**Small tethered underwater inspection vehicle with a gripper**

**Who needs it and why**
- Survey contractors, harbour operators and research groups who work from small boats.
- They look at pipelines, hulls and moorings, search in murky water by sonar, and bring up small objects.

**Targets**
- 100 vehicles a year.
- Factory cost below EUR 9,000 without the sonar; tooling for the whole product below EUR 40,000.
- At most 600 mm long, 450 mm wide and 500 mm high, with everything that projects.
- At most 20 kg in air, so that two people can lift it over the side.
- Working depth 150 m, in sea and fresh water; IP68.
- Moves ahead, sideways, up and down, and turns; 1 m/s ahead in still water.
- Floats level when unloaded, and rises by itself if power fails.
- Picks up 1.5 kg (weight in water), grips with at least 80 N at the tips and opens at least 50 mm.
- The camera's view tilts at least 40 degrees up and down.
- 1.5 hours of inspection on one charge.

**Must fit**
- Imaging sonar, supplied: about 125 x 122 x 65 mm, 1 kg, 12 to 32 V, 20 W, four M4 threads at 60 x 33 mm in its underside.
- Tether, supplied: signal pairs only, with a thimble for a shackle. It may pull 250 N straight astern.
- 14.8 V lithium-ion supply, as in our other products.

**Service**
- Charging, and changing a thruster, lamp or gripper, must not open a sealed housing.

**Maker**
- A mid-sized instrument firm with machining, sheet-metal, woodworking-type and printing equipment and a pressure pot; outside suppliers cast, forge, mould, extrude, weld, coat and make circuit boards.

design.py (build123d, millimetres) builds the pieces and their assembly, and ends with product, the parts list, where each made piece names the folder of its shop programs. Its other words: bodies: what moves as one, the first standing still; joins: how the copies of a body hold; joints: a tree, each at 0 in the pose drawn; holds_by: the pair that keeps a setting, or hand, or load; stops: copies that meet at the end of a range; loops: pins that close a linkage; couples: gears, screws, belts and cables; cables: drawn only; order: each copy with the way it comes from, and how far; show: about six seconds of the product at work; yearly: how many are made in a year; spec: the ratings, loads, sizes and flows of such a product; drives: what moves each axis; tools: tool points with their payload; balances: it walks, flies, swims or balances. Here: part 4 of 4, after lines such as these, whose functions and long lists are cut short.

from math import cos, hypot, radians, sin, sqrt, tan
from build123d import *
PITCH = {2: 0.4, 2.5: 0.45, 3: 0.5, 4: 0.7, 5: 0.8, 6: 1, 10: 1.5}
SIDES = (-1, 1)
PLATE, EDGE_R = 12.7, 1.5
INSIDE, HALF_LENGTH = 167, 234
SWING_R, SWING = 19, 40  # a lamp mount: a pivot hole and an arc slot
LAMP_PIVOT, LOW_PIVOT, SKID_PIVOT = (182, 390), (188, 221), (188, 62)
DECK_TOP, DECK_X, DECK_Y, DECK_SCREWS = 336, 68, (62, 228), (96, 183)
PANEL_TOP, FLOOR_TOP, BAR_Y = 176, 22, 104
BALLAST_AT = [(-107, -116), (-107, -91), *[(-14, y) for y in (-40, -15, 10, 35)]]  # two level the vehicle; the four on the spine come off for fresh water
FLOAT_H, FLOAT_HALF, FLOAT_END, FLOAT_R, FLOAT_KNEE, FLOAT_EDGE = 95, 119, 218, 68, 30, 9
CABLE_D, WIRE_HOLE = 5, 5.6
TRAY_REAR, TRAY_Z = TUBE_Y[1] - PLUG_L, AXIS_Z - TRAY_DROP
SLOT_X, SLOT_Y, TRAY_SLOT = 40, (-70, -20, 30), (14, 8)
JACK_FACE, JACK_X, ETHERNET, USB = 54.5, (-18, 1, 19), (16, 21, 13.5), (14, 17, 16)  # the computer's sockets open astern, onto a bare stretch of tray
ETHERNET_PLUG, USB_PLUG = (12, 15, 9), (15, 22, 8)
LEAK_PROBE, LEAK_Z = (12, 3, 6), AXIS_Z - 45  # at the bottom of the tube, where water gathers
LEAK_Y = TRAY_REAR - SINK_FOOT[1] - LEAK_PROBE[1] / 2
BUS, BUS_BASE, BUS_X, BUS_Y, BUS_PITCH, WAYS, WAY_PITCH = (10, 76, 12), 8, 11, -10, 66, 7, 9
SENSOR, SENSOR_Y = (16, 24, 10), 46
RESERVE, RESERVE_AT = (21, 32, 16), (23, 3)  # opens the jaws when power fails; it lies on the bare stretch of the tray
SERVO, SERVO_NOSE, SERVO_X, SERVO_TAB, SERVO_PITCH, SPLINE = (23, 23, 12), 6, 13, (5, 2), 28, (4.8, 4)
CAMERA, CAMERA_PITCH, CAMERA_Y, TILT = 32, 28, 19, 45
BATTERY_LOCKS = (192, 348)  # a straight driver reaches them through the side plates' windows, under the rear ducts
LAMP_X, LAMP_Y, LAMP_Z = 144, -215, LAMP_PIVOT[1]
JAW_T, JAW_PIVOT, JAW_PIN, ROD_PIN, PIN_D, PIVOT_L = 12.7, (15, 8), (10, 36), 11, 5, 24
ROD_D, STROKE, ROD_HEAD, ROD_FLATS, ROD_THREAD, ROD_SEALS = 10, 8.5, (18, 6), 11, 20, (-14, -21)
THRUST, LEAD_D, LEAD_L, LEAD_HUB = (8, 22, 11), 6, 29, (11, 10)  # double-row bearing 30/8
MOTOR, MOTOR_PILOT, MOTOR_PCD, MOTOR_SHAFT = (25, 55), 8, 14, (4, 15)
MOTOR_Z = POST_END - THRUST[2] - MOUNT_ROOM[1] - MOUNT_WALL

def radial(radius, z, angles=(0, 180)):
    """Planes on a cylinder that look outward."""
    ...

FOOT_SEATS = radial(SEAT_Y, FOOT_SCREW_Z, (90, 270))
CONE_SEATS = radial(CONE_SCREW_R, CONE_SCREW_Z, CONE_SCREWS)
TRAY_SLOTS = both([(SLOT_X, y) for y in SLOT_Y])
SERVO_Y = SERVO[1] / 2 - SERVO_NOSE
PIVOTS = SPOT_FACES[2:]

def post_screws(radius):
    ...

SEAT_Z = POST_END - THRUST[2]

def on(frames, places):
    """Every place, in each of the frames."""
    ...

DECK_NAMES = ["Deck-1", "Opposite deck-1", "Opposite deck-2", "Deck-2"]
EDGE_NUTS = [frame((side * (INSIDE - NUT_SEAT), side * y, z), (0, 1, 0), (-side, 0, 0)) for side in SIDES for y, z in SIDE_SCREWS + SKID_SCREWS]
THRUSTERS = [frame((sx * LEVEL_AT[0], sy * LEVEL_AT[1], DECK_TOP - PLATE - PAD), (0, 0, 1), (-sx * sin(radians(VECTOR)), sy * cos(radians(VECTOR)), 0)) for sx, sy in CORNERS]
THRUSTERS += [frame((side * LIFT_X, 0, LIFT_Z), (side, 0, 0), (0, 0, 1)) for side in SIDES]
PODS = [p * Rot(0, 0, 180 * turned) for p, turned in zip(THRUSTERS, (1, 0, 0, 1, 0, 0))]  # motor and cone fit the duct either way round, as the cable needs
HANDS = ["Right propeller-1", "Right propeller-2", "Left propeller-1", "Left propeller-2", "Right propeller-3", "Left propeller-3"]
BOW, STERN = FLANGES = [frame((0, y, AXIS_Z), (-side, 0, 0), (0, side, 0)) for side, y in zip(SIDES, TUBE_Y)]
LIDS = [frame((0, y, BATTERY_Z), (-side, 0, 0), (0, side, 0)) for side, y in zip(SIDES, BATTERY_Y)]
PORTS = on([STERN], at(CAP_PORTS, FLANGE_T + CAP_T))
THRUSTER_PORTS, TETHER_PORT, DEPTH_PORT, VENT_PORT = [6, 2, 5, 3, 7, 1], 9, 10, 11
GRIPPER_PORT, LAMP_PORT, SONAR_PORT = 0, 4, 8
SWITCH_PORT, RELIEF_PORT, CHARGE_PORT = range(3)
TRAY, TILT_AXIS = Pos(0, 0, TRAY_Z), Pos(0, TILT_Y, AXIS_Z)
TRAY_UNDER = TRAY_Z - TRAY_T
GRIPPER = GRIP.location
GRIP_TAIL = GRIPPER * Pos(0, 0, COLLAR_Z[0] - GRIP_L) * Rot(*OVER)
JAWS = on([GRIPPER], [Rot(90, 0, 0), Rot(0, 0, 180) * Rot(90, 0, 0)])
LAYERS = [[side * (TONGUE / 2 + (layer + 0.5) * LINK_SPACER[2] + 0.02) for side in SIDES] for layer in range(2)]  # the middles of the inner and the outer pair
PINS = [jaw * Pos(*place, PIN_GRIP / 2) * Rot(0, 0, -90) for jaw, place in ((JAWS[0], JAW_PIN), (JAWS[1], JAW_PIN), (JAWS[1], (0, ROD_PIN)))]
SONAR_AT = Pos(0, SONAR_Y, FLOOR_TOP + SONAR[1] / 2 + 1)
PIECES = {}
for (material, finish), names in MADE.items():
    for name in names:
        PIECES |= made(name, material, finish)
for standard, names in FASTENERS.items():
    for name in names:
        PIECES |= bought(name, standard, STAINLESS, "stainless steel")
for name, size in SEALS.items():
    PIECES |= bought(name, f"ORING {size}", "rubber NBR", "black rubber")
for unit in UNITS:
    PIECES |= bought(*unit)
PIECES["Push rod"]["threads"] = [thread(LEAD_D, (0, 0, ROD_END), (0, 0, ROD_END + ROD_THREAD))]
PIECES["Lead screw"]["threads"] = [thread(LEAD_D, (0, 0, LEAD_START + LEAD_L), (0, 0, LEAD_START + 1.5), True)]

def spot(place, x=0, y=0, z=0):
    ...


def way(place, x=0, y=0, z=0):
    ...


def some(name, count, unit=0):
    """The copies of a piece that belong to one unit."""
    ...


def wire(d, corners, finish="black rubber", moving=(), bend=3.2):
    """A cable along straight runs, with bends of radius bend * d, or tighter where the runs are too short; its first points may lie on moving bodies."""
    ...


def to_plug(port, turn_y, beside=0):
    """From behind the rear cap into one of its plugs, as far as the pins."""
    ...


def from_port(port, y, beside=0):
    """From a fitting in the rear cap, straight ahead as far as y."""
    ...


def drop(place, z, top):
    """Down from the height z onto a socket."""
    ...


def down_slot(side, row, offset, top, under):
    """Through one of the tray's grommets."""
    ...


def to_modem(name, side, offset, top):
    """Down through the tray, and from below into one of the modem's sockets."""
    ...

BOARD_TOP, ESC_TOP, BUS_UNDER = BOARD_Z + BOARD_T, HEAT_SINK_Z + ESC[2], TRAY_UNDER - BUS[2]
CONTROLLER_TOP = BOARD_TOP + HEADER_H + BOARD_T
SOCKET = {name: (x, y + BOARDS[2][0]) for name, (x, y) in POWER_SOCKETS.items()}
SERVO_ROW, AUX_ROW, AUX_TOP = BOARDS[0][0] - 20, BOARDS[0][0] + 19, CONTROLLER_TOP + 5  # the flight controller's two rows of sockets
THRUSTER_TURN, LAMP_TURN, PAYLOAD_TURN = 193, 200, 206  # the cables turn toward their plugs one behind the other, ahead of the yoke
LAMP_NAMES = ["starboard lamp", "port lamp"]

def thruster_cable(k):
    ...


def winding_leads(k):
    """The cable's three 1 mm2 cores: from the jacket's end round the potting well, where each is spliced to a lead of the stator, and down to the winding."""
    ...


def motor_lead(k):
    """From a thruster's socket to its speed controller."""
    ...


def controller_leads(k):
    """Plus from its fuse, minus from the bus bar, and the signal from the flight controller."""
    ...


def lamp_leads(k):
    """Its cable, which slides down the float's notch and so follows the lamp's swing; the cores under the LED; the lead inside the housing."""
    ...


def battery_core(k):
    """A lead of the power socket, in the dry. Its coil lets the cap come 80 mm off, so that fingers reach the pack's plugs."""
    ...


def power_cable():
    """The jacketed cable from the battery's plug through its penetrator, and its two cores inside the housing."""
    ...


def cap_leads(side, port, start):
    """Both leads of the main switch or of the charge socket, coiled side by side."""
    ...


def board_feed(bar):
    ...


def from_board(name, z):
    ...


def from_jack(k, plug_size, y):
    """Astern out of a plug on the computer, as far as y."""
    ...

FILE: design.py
# Rails
#   14.8 V, 60 A: battery pack (80 A fuse, protection board, switched by the main switch) > XT90 plug > two 6 mm2 leads inside the cap > polarised power socket >
#     power plug > 2 x 6 mm2 subsea cable > power penetrator; plus > power sensor > fuse block, minus > bus bar.
#     Charge socket > the pack's charge input, 16.8 V 10 A: the pack is charged where it lies.
#   20 A fuses > 1.5 mm2 leads > six 30 A speed controllers > thruster sockets > 3 x 1 mm2 cables > thrusters, 17 A each at most.
#   15 A fuse > power board, 12 A at most: gripper 6 A and sonar 1.5 A behind fuses, two lamps 0.7 A each through a switch, modem 0.3 A.
#   5 V, 3 A: converter on the power board > flight controller > computer, camera, tilt servo, depth sensor.
#   11.1 V: reserve battery, charged by the power board > gripper alone. If it is armed when the 14.8 V fails, the board sends the gripper's driver "open" for 5 s and then cuts the reserve off.
# Signals
#   Power sensor > flight controller, which throttles the thrusters to hold the pack's whole current to 60 A, shows the charge left, and surfaces the vehicle at 13.2 V.
#   Flight controller > speed controllers, tilt servo and, through the power board, lamp switch, gripper driver and the arming of the reserve; leak probe, depth sensor and, through the power board, the reserve's voltage > flight controller.
#   Tether socket > modem > computer; sonar > power board > modem; camera > computer.
# Stop: the console's stop button, or a lost link, disarms all drives within a second; the main switch opens the battery's plus, upon which an armed reserve opens the jaws once. No drive has a brake or an encoder.
# Every cable in the water has a PUR jacket. The battery's ends in a plug on the battery's cap, the others in plugs on the rear cap, both lamps' in one.
# The sockets' leads pass their ports with bare contacts, which then click into keyed housings.
# A cable of several cores is one line here, and the ties that hold it to arms and frame are left out
CABLES = [
    *[lead for k in range(6) for lead in (*winding_leads(k), thruster_cable(k), motor_lead(k))],
    *[lead for k in range(6) for lead in controller_leads(k)],
    *[lead for k in range(2) for lead in lamp_leads(k)],
    *[battery_core(k) for k in range(2)],
    *cap_leads(-1, SWITCH_PORT, -135),
    *cap_leads(1, CHARGE_PORT, 25),
    *power_cable(),
    wire(CABLE_D, [(BUS_X, y, TRAY_UNDER - SENSOR[2] / 2) for y in (SENSOR_Y - SENSOR[1] / 2, BUS_Y + BUS[1] / 2)], "red rubber"),
    *[board_feed(side) for side in SIDES],
    wire(2, [(BUS_X + SENSOR[0] / 2, SLOT_Y[2] + 8, 336), (30, SLOT_Y[2] + 8, 336), *down_slot(1, 2, 3.5, 374, 334)[::-1], (30, 10, 379), *drop((17, AUX_ROW), 379, AUX_TOP)], "grey rubber"),
    wire(CABLE_D, [spot(GRIPPER, z=MOTOR_Z - MOTOR[1] - 8), spot(GRIP_TAIL, z=48), (80, 125, 204), (62, PAYLOAD_TURN, 210), *to_plug(GRIPPER_PORT, PAYLOAD_TURN)]),
    wire(CABLE_D, [spot(SONAR_AT, y=12), spot(SONAR_AT, y=40), (-155, 40, 88), (-155, 160, 38), (-155, 152, 122), (-161, 195, 215), (-161, 150, 316), (-150, PAYLOAD_TURN, 309), (-60, PAYLOAD_TURN, 309),
                   *to_plug(SONAR_PORT, PAYLOAD_TURN)], bend=6),
    *[wire(3, [*from_port(port, SOCKET[name][1]), *drop(SOCKET[name], PORTS[port].position.Z, BOARD_TOP)]) for name, port in (("gripper", GRIPPER_PORT), ("sonar", SONAR_PORT))],
    wire(2.5, [*from_port(TETHER_PORT, 122), (6, 96, 384), (6, 45, 384), *to_modem("tether", 1, 2, 368)], "yellow rubber"),
    wire(2.5, [*from_port(DEPTH_PORT, 122), (-6, 96, 372), (-6, 75, 381), *drop((-17, AUX_ROW), 381, AUX_TOP)], "grey rubber"),
    wire(2.5, from_board("5 V", 379) + drop((9, AUX_ROW), 379, AUX_TOP), "red rubber"),
    wire(2, from_board("signals", 378) + drop((-4, AUX_ROW), 378, AUX_TOP), "grey rubber"),
    wire(2, from_board("modem", 366) + to_modem("supply", -1, 2, 366), "grey rubber"),
    wire(2, [(SOCKET["reserve"][0], RESERVE_AT[1] + RESERVE[1] / 2, TRAY_Z + RESERVE[2] - 2), *drop(SOCKET["reserve"], TRAY_Z + RESERVE[2] - 2, BOARD_TOP)], "red rubber"),
    wire(2, from_board("Ethernet", 372) + [(-14, 22, 372)] + to_modem("sonar", 1, -2, 364), "grey rubber"),
    wire(2.5, [*from_jack(0, ETHERNET_PLUG, 7), (-35, 7, 360), (-33, -12, 362), *to_modem("computer", -1, -2, 362)], "grey rubber"),
    wire(1.2, [(0, LEAK_Y - LEAK_PROBE[1] / 2, LEAK_Z), (0, 26, LEAK_Z), (-24, 26, 309), *down_slot(-1, 2, 0, 366, 326)[::-1], *drop(SOCKET["leak"], 366, BOARD_TOP)], "white rubber"),
    *[wire(1, [spot(TILT_AXIS, x - 5, SERVO_Y + SERVO[1] / 2), spot(TILT_AXIS, x - 5, 28), spot(TILT_AXIS, x - 5, 44, 31), *drop((x, SERVO_ROW), 379, CONTROLLER_TOP + 6)], f"{colour} rubber")
      for x, colour in ((-1.2, "black"), (0, "red"), (1.2, "orange"))],
    wire(2.5, [spot(TILT_AXIS, -8, -CAMERA_Y - 0.8, CAMERA / 2 + 0.5), spot(TILT_AXIS, -8, -CAMERA_Y - 0.8, 27), spot(TILT_AXIS, -12, 22, 30), spot(TILT_AXIS, -12, 62, 32),
               spot(TILT_AXIS, -12, 100, 38), (JACK_X[1], 15, 386), *from_jack(1, USB_PLUG, 15)[::-1]], moving=["camera"]),
]

X, Y, Z = ([int(i == k) for i in range(3)] for k in range(3))


def back(direction):
    return [-v for v in direction]


def put(copies, direction=None, travel=40):
    step = {"put": [copies] if isinstance(copies, str) else copies}
    return step | ({"from": direction, "travel": travel} if direction else {})


def group(name, *steps):
    return {"group": name, "steps": list(steps)}


def each(copies, places, travel=20):
    """Screws and the like, each along its own axis."""
    return [put(copy, way(place, z=1), travel) for copy, place in zip(copies, places)]


def thruster_steps(k):
    n, motor = k + 1, THRUSTERS[k]
    nose, tail, seats = way(motor, z=1), way(motor, z=-1), on([motor], FOOT_SEATS)
    cone_screws = on([PODS[k]], CONE_SEATS)
    return [
        group(f"rotor {n}", put(f"Rotor base-{n}"), put(f"Rotor shaft-{n}", nose, 10), put(f"Magnet ring-{n}", nose, 50)),
        group(f"duct {n}", put(f"Duct-{n}"), put(some("Pad insert", 4, k), way(motor, x=1), 10), *each(some("Foot insert", 2, k), seats, 10)),
        group(f"thruster {n}", put(f"Stator base-{n}"), put(f"Shaft bush-{2 * n - 1}", nose, 20), put(f"Shaft bush-{2 * n}", tail, 10), put(f"Stator-{n}", tail, 30),
              {"put": [f"Potting-{n}"], "in_place": "poured"}, put(f"@rotor {n}", tail, 50), put(f"Shaft collar-{n}", nose, 10), put(f"Collar screw-{n}", way(cone_screws[1], z=1), 20),
              put(HANDS[k], tail, 25), put(some("Propeller screw", 2, k), tail, 10), put(f"Nose cone-{n}", nose, 60), *each(some("Cone screw", 2, k), cone_screws, 10),
              put(f"@duct {n}", tail, 40), *each(some("Foot screw", 2, k), seats, 10)),
    ]


def jaw_steps(k):
    """The first jaw has its links inside its spacers, the second outside."""
    n, pin = k + 1, PINS[k]
    layers = [put(copy, way(pin, z=side), 10) for name in ("Link", "Link spacer")[::-SIDES[k]] for copy, side in zip(some(name, 2, k), SIDES)]
    return group(f"jaw {n}", put(f"Jaw-{n}"), *layers, put(f"Link pin-{n}", way(pin, z=1), 20), put(f"Pin clip-{n}", way(pin, x=-1), 10))


def lamp_steps(k):
    n, out = k + 1, [SIDES[k], 0, 0]
    return group(f"lamp {n}", put(f"Lamp body-{n}"), put(f"Lamp penetrator-{n}", Y, 12), *[put(f"{name}-{n}", back(Y), 20) for name in ("LED", "Reflector", "Lamp seal", "Lamp window", "Window gasket", "Lamp bezel")],
                 put(some("Bezel screw", 4, k), back(Y), 12), put(f"Lamp bracket-{n}", out, 10), put(some("Bracket screw", 2, k), out, 15))


def plug_steps(name, piece, seal, k, inward):
    return group(name, put(piece), *[put(ring_name, inward, 30) for ring_name in some(seal, 2, k)])


def lock_steps(name, k, place, angles=(0, 180)):
    return each(some(name, 2, k), on([place], radial(0, 0, angles)), 10)


def one_by_one(copies):
    """Bulkhead fittings or plugs, each tightened before the next goes in."""
    return [put(copy, Y, 12) for copy in copies]


def deck_steps(k):
    """Two decks on their cradle, with their thrusters; the rear pair also carries the tether's yoke."""
    decks, nuts = DECK_NAMES[2 * k:2 * k + 2], [name for name, place in zip(some("Frame nut", 16), EDGE_NUTS) if place.position.Z > PANEL_TOP and place.position.Y * SIDES[k] > 0]
    return group(f"decks {k + 1}", put(f"Cradle-{k + 1}"), put(decks, Z, 20), put(some("Cradle screw", 2, k), Z, 30), put(some("Float insert", 2, k), back(Z), 15), put(nuts, Z, 15),
                 *[step for t in (2 * k, 2 * k + 1) for step in (put(f"@thruster {t + 1}", back(Z), 60), put(some("Thruster screw", 4, t), Z, 20))],
                 *([put("@yoke", Y, 40), put(some("Backing plate", 2), Z, 10), put(some("Yoke screw", 8), Z, 30)] if k else []))


def wall_steps(k):
    inward = [-SIDES[k], 0, 0]
    return group(f"wall {k + 1}", put(f"Side plate-{k + 1}"), put(f"@thruster {5 + k}", inward, 20), put(some("Thruster screw", 4, 4 + k), back(inward), 20))


def frame_fasteners(name, low, high, side=0):
    return [copy for copy, (x, _, z) in zip(some(name, 16), (place.position for place in EDGE_NUTS)) if low < z < high and x * side >= 0]


def joining_steps(k, row):
    """The upper or lower row of bolts through one side's joining plates."""
    return [put(some("Joining screw", 6, k)[row::2], [SIDES[k], 0, 0], 30), put(some("Joining nut", 6, k)[row::2], [-SIDES[k], 0, 0], 10)]


AHEAD, ASTERN = way(GRIPPER, z=1), way(GRIPPER, z=-1)
ORDER = [
    *[step for k in range(6) for step in thruster_steps(k)],
    *[lamp_steps(k) for k in range(2)],
    group("gear motor", put(["Gripper motor-1", "Gripper motor shaft-1"]), put("Gripper driver-1", ASTERN, 10), put("Motor mount-1", AHEAD, 20), put(some("Motor screw", 2), AHEAD, 45)),
    group("lead screw", put("Lead screw-1"), put(["Thrust bearing inner ring-1", "Thrust bearing outer ring-1"], AHEAD, 40), put("Lead screw nut-1", AHEAD, 30)),
    group("gripper drive", put("@gear motor"), put("@lead screw", AHEAD, 40), put("Lead screw set screw-1", Z, 15), put("Push rod-1", AHEAD, 25)),
    plug_steps("gripper tail", "Gripper cap-1", "Gripper seal", 1, AHEAD),
    *[jaw_steps(k) for k in range(2)],
    group("gripper", put("Gripper collar-1"), put("Rod seal-2", AHEAD, 45), put("Rod seal-1", AHEAD, 35), put("Rod bush-1", AHEAD, 30), put("Rod bush-2", ASTERN, 40), put("Grease screw-1", Z, 10),
          put(some("Guide liner", 2), ASTERN, 30), *[put(name, ASTERN, 50) for name in some("Gripper seal", 2)],
          put("@gripper drive", ASTERN, 90), *each(some("Mount screw", 4), on([GRIPPER], post_screws(0)), 10),
          put("Gripper tube-1", ASTERN, 150), *lock_steps("Gripper lock screw", 0, GRIPPER), put("@gripper tail", ASTERN, 30), *lock_steps("Gripper lock screw", 1, GRIP_TAIL),
          put("Gripper penetrator-1", ASTERN, 12), put("@jaw 1", way(GRIPPER, x=1), 45), put("@jaw 2", way(GRIPPER, x=-1), 45), put(some("Jaw pivot", 2), Z, 35),
          *[put(clip, way(place, x=-1), 15) for clip, place in zip(some("Pivot clip", 2), on([GRIPPER], PIVOTS))],
          put("Link pin-3", way(PINS[2], z=1), 35), put("Pin clip-3", way(PINS[2], x=-1), 30)),
    group("camera", put("Camera cradle-1"), put("Servo horn-1", back(X), 5), put("Camera-1", back(Y), 10), put(some("Camera screw", 4), back(Y), 10)),
    group("camera head", put("Camera bulkhead-1"), put("Tilt bush-1", back(X), 10), put(["Tilt servo-1", "Tilt servo spline-1"], X, 25), put(some("Servo screw", 2), X, 12),
          {"put": ["@camera"], "path": [[3.2, 0, 0], [0, -30, 0]]}, put("Spline screw-1", X, 10), put("Tilt pin-1", back(X), 12)),
    group("tray", put("Tray-1"), put(some("Standoff", 4), Z, 10), put(some("Standoff", 4, 1) + some("Computer standoff", 4), back(Z), 10), put(some("Grommet", len(TRAY_SLOTS)), Z, 10),
          put(["Bus bar-1", "Bus bar base-1"], back(Z), 10), put(["Fuse block-1", "Power sensor-1"], back(Z), 10), put(some("Bus bar screw", 4), Z, 12),
          put("Tether modem-1", back(Z), 10), put(some("Board screw", 4), back(Z), 20), put("@camera head", back(Y), 10), put(some("Bulkhead screw", 2), Y, 12),
          put(["Computer-1", "Power board-1"], Z, 10), put(some("Board screw", 4, 1), Z, 20),
          put(some("Controller spacer", 4), Z, 20), put("Flight controller-1", Z, 10), put(some("Controller screw", 4), Z, 10), put("Reserve battery-1", Z, 20)),
    group("heat sink", put("Heat sink-1"), put(some("Speed controller", 6), Z, 10), put("Leak probe-1", back(Y), 10)),
    *[plug_steps(f"flange {k + 1}", f"Sealing flange-{k + 1}", "Tube seal", k, way(FLANGES[k], z=-1)) for k in range(2)],
    group("rear cap", put("Rear cap-1"), *one_by_one(["Power penetrator-1", "Depth sensor-1", "Vent plug-1", *some("Thruster socket", 6), *[f"{kind} socket-1" for kind in ("Lamp", "Gripper", "Sonar", "Tether")]])),
    group("housing", put("@flange 2"), put("@heat sink", back(Y), 10), put(some("Heat sink screw", 2), back(Y), 15), put("@tray", back(Y), 10), put(some("Tray screw", 2), back(Y), 10),
          put("Face seal-2", Y, 5), put("@rear cap", Y, 10), put(some("Cap screw", 6, 1), Y, 20),
          put("Electronics tube-1", back(Y), 345), *lock_steps("Flange lock screw", 1, STERN), put("@flange 1", back(Y), 85), *lock_steps("Flange lock screw", 0, BOW),
          put("Face seal-1", back(Y), 50), put("Dome-1", back(Y), 50), put("Dome ring-1", back(Y), 60), put(some("Cap screw", 6), back(Y), 20)),
    plug_steps("battery front", "Battery front cap-1", "Battery seal", 0, Y),
    plug_steps("battery rear", "Battery rear cap-1", "Battery seal", 1, back(Y)),
    group("battery cup", put("@battery rear"), *one_by_one(["Power socket-1", "Main switch-1", "Relief valve-1", "Charge socket-1", "Blanking plug-1"]), put(some("Jacking screw", 2), Y, 25)),
    group("battery", put("Battery tube-1"), put("@battery front", back(Y), 30), *lock_steps("Battery lock screw", 0, LIDS[0], BATTERY_LOCKS), put("Battery pad-1", Y, 190), put("Battery pack-1", Y, 185),
          put("Battery pad-2", Y, 40), put("@battery cup", Y, 30), *lock_steps("Battery lock screw", 1, LIDS[1], BATTERY_LOCKS)),
    group("yoke", put("Tether yoke-1"), put("Tether eye washer-1", back(Y), 10), put("Tether eye screw-1", back(Y), 25), put("Tether eye-1", Y, 15),
          put(some("Yoke foot", 2), Z, 10), put(some("Yoke foot screw", 4), Z, 25)),
    *[steps(k) for steps in (deck_steps, wall_steps) for k in range(2)],
    group("skid", put("Skid floor-1"), put(frame_fasteners("Frame nut", 0, FLOOR_TOP), Z, 15), put(["Sonar-1", "Sonar band-1", "Sonar bezel-1", "Sonar sensor cap-1"], Z, 10),
          put(some("Sonar screw", 4), back(Z), 25), put(some("Ballast", len(BALLAST_AT)), back(Z), 10), put(some("Ballast bolt", 2 * len(BALLAST_AT)), Z, 25),
          *[step for k, side in enumerate(SIDES) for step in (put(f"Skid plate-{k + 1}", [side, 0, 0], 10), put(frame_fasteners("Frame screw", 0, FLOOR_TOP, side), [side, 0, 0], 35),
                                                              put(some("Joining plate", 3, k), [-side, 0, 0], 10), *joining_steps(k, 1))]),
    put("Bottom panel-1"),
    put(frame_fasteners("Frame nut", FLOOR_TOP, PANEL_TOP), Z, 15),
    put(some("Battery saddle", 2), Z, 10), put(some("Saddle screw", 4), back(Z), 30),
    put("@battery", Z, 60), put(some("Battery strap", 2), Z, 50), put(some("Battery strap screw", 4), Z, 25),
    put(some("Gripper saddle", 2), Z, 10), put(some("Gripper saddle screw", 4), back(Z), 30),
    put("@gripper", Z, 30), put(some("Gripper strap", 2), Z, 25), put(some("Gripper strap screw", 4), Z, 25),
    put("@wall 1", back(X), 20), put(frame_fasteners("Frame screw", FLOOR_TOP, PANEL_TOP, -1), back(X), 35),
    put(["@decks 1", "@decks 2"], Z, 200), put(frame_fasteners("Frame screw", PANEL_TOP, DECK_TOP, -1), back(X), 35),
    put("@wall 2", X, 120), put(frame_fasteners("Frame screw", FLOOR_TOP, DECK_TOP, 1), X, 35),
    *[step for k, side in enumerate(SIDES) for step in (put(f"@lamp {k + 1}", [-side, 0, 0], 20), *[put(some(name, 2, k), [side, 0, 0], 25) for name in ("Lamp washer", "Lamp screw")])],
    put("@housing", Z, 150), put(some("Housing strap", 2), Z, 80), put(some("Housing strap screw", 4), Z, 40),
    put("@skid", back(Z), 80),
    *joining_steps(0, 0), *joining_steps(1, 0),
    *one_by_one(["Lamp plug-1", *[f"Thruster plug-{n}" for n in (3, 4, 1, 2, 5, 6)], "Gripper plug-1", "Sonar plug-1", "Power plug-1"]),  # up both sides of the ring, each with a free side
    put("Blanking plug-2", Y, 12),  # the tether's plug takes its place for a dive, and its thimble is shackled to the eye
    put("Float-1", Z, 110), put(some("Float bolt", 4), Z, 115),
]

THRUSTER_NAMES = ["front starboard", "front port", "rear starboard", "rear port", "lift starboard", "lift port"]
SPINS = {name: (1 if "Right" in hand else -1) * (-1 if "rear" in name else 1) for name, hand in zip(THRUSTER_NAMES, HANDS)}  # ahead and up
LAMP_PIECES = {"Lamp body": 1, "LED": 1, "Reflector": 1, "Lamp seal": 1, "Lamp window": 1, "Window gasket": 1, "Lamp bezel": 1, "Bezel screw": 4, "Lamp penetrator": 1,
               "Lamp bracket": 1, "Bracket screw": 2, "Lamp washer": 2, "Lamp screw": 2}
LINK_PLACES = {2 * k + i + 1: (k + 1, jaw, z) for k, jaw in enumerate(JAWS) for i, z in enumerate(LAYERS[k])}
SCREW_TURNS = 360 * STROKE / PITCH[LEAD_D]
product = {
    "name": "Inspection ROV with sonar skid and gripper",
    "yearly": 100,
    "pieces": PIECES,
    "bodies": {
        "frame": ["Bottom panel-1"],
        **{f"{name} rotor": [f"{piece}-{k + 1}" for piece in ("Rotor base", "Magnet ring", "Rotor shaft", "Shaft collar", "Collar screw")] + [HANDS[k], *some("Propeller screw", 2, k)] for k, name in enumerate(THRUSTER_NAMES)},
        "camera": ["Camera cradle-1", "Camera-1", "Tilt servo spline-1", "Servo horn-1", "Spline screw-1", "Tilt pin-1", *some("Camera screw", 4)],
        "lead screw": ["Lead screw-1", "Gripper motor shaft-1", "Thrust bearing inner ring-1", "Lead screw nut-1", "Lead screw set screw-1"],
        "rod": ["Push rod-1", "Link pin-3", "Pin clip-3"],
        **{f"jaw {n}": [f"Jaw-{n}", f"Link pin-{n}", f"Pin clip-{n}", *some("Link spacer", 2, n - 1)] for n in (1, 2)},
        **{f"link {n}": [f"Link-{n}"] for n in LINK_PLACES},
        **{name: [copy for piece, count in LAMP_PIECES.items() for copy in some(piece, count, k)] for k, name in enumerate(LAMP_NAMES)},
    },
    "joins": [
        *[[name, f"Duct-{k + 1}", "press"] for k in range(6) for name in some("Pad insert", 4, k) + some("Foot insert", 2, k)],  # set hot: the plastic flows into their knurl
        *[[f"Float insert-{n}", deck_name, "press"] for n, deck_name in enumerate(DECK_NAMES, 1)],  # the knurl, 0.4 over the hole, bites into the deck
        *[[name, f"Stator base-{k + 1}", "press"] for k in range(6) for name in some("Shaft bush", 2, k)],
        *[[f"{a}-{n}", f"{b}-{n}", how] for n in range(1, 7) for a, b, how in (("Stator", "Stator base", "glue"), ("Potting", "Stator base", "glue"), ("Potting", "Stator", "glue"),
                                                                               ("Magnet ring", "Rotor base", "glue"), ("Rotor shaft", "Rotor base", "press"))],
        *[[name, "Tray-1", "press"] for name in some("Standoff", 8) + some("Computer standoff", 4)],
        *[[name, "Heat sink-1", "glue"] for name in some("Speed controller", 6)],  # on heat-conducting tape, which a warmed controller peels off
        *[[name, "Gripper collar-1", "press"] for name in some("Rod bush", 2)],
        *[[name, "Gripper collar-1", "glue"] for name in some("Guide liner", 2)],  # epoxy on their bronze backs
        *[[f"LED-{n}", f"Lamp body-{n}", "glue"] for n in (1, 2)],  # heat-conducting adhesive
        *[[name, held, "clamp"] for piece, held in (("Housing strap", "Electronics tube-1"), ("Battery strap", "Battery tube-1"), ("Gripper strap", "Gripper tube-1")) for name in some(piece, 2)],
        ["Bus bar-1", "Bus bar base-1", "glue"],  # sold with the bar moulded into its base
        ["Servo horn-1", "Tilt servo spline-1", "press"],  # a splined slip fit that the spline screw holds
        ["Gripper driver-1", "Gripper motor-1", "solder"], ["Leak probe-1", "Heat sink-1", "glue"], ["Power sensor-1", "Tray-1", "glue"],
        ["Reserve battery-1", "Tray-1", "glue"],  # on double-sided tape
        ["Tilt bush-1", "Camera bulkhead-1", "glue"], ["Tilt pin-1", "Camera cradle-1", "glue"],
    ],
    "joints": [
        *[{"name": name, "type": "hinge", "on": "frame", "moves": f"{name} rotor", "at": list(place.position), "axis": way(place, z=1)} for name, place in zip(THRUSTER_NAMES, THRUSTERS)],
        {"name": "tilt", "type": "hinge", "on": "frame", "moves": "camera", "at": list(TILT_AXIS.position), "axis": X, "range": [-TILT, TILT]},
        {"name": "grip", "type": "hinge", "on": "frame", "moves": "lead screw", "at": list(spot(GRIPPER, z=SEAT_Z)), "axis": ASTERN, "range": [0, SCREW_TURNS]},
        {"name": "rod", "type": "slide", "on": "frame", "moves": "rod", "at": list(GRIPPER.position), "axis": AHEAD, "range": [0, STROKE]},
        *[{"name": f"jaw {n}", "type": "hinge", "on": "frame", "moves": f"jaw {n}", "at": list(spot(jaw, *JAW_PIVOT)), "axis": way(jaw, z=-1)} for n, jaw in enumerate(JAWS, 1)],
        *[{"name": f"link {n}", "type": "hinge", "on": "rod", "moves": f"link {n}", "at": list(spot(jaw, 0, ROD_PIN, z)), "axis": way(jaw, z=-1)} for n, (_, jaw, z) in LINK_PLACES.items()],
        *[{"name": name, "type": "hinge", "on": "frame", "moves": name, "at": [side * INSIDE, -LAMP_PIVOT[0], LAMP_Z], "axis": X, "range": [0, SWING],
           "holds_by": [f"Lamp washer-{2 * n}", f"Side plate-{n}"]} for n, (name, side) in enumerate(zip(LAMP_NAMES, SIDES), 1)],  # aimed by hand, with both screws slackened
    ],
    "loops": [{"between": [f"link {n}", f"jaw {side}"], "at": list(spot(jaw, *JAW_PIN, z)), "axis": Z} for n, (side, jaw, z) in LINK_PLACES.items()],
    "couples": [{"follows": "rod", "drive": "grip", "ratio": PITCH[LEAD_D] / 360, "between": ["Push rod-1", "Lead screw-1"]}],
    "stops": [{"joint": "rod", "at": 0, "between": ["Jaw-1", "Jaw-2"]}, {"joint": "rod", "at": STROKE, "between": ["Push rod-1", "Gripper collar-1"]},
              *[{"joint": name, "at": end, "between": [f"Lamp screw-{2 * n}", f"Side plate-{n}"]} for n, name in enumerate(LAMP_NAMES, 1) for end in (0, SWING)]],
    "drives": [
        *[{"joint": name, "by": [f"Stator-{n}", f"Magnet ring-{n}"], "rated": 0.45, "peak": 0.55, "speed": 21600} for n, name in enumerate(THRUSTER_NAMES, 1)],
        {"joint": "tilt", "by": ["Tilt servo-1", "Tilt servo spline-1"], "rated": 0.1, "peak": 0.25, "speed": 60},
        {"joint": "grip", "by": ["Gripper motor-1", "Gripper motor shaft-1"], "rated": 0.74, "peak": 0.8, "speed": 1350},
        # The gripper's driver cuts out at 0.8 N m, half of the motor's stall torque, and tries again five times a second while "close" stands: the jaws follow up what settles in them.
    ],
    "tools": [{"on": "Jaw-1", "at": list(spot(JAWS[0], 0, 80)), "payload_kg": 1.5}],
    "balances": True,
    "cables": CABLES,
    "order": ORDER,
    "show": [
        {"move": {name: 720 * turn for name, turn in list(SPINS.items())[4:]} | {"tilt": -TILT}, "seconds": 1.2},
        {"light": True, "seconds": 0.3},
        {"move": {name: 1080 * turn for name, turn in SPINS.items()} | {"tilt": TILT, "grip": SCREW_TURNS}, "seconds": 2.2},
        {"move": {"grip": 0, "tilt": 30}, "seconds": 2.2},
        {"move": {name: 0 for name in THRUSTER_NAMES} | {"tilt": 0}, "seconds": 1.2},
    ],
    "spec": {
        "size": [2 * (INSIDE + PLATE), None, DECK_TOP + FLOAT_H + 6.4],
        "grams": 17000,
        "volts": 14.8,
        "ip": 68,
        "work": [{"drive": "grip", "by": "motor", "out": "jaw 1", "travel": 23, "newtons": 97 * 95, "rated": 800}],
        "loads": [{"on": "Tether eye-1", "newtons": 250, "way": Y}],
    },
}
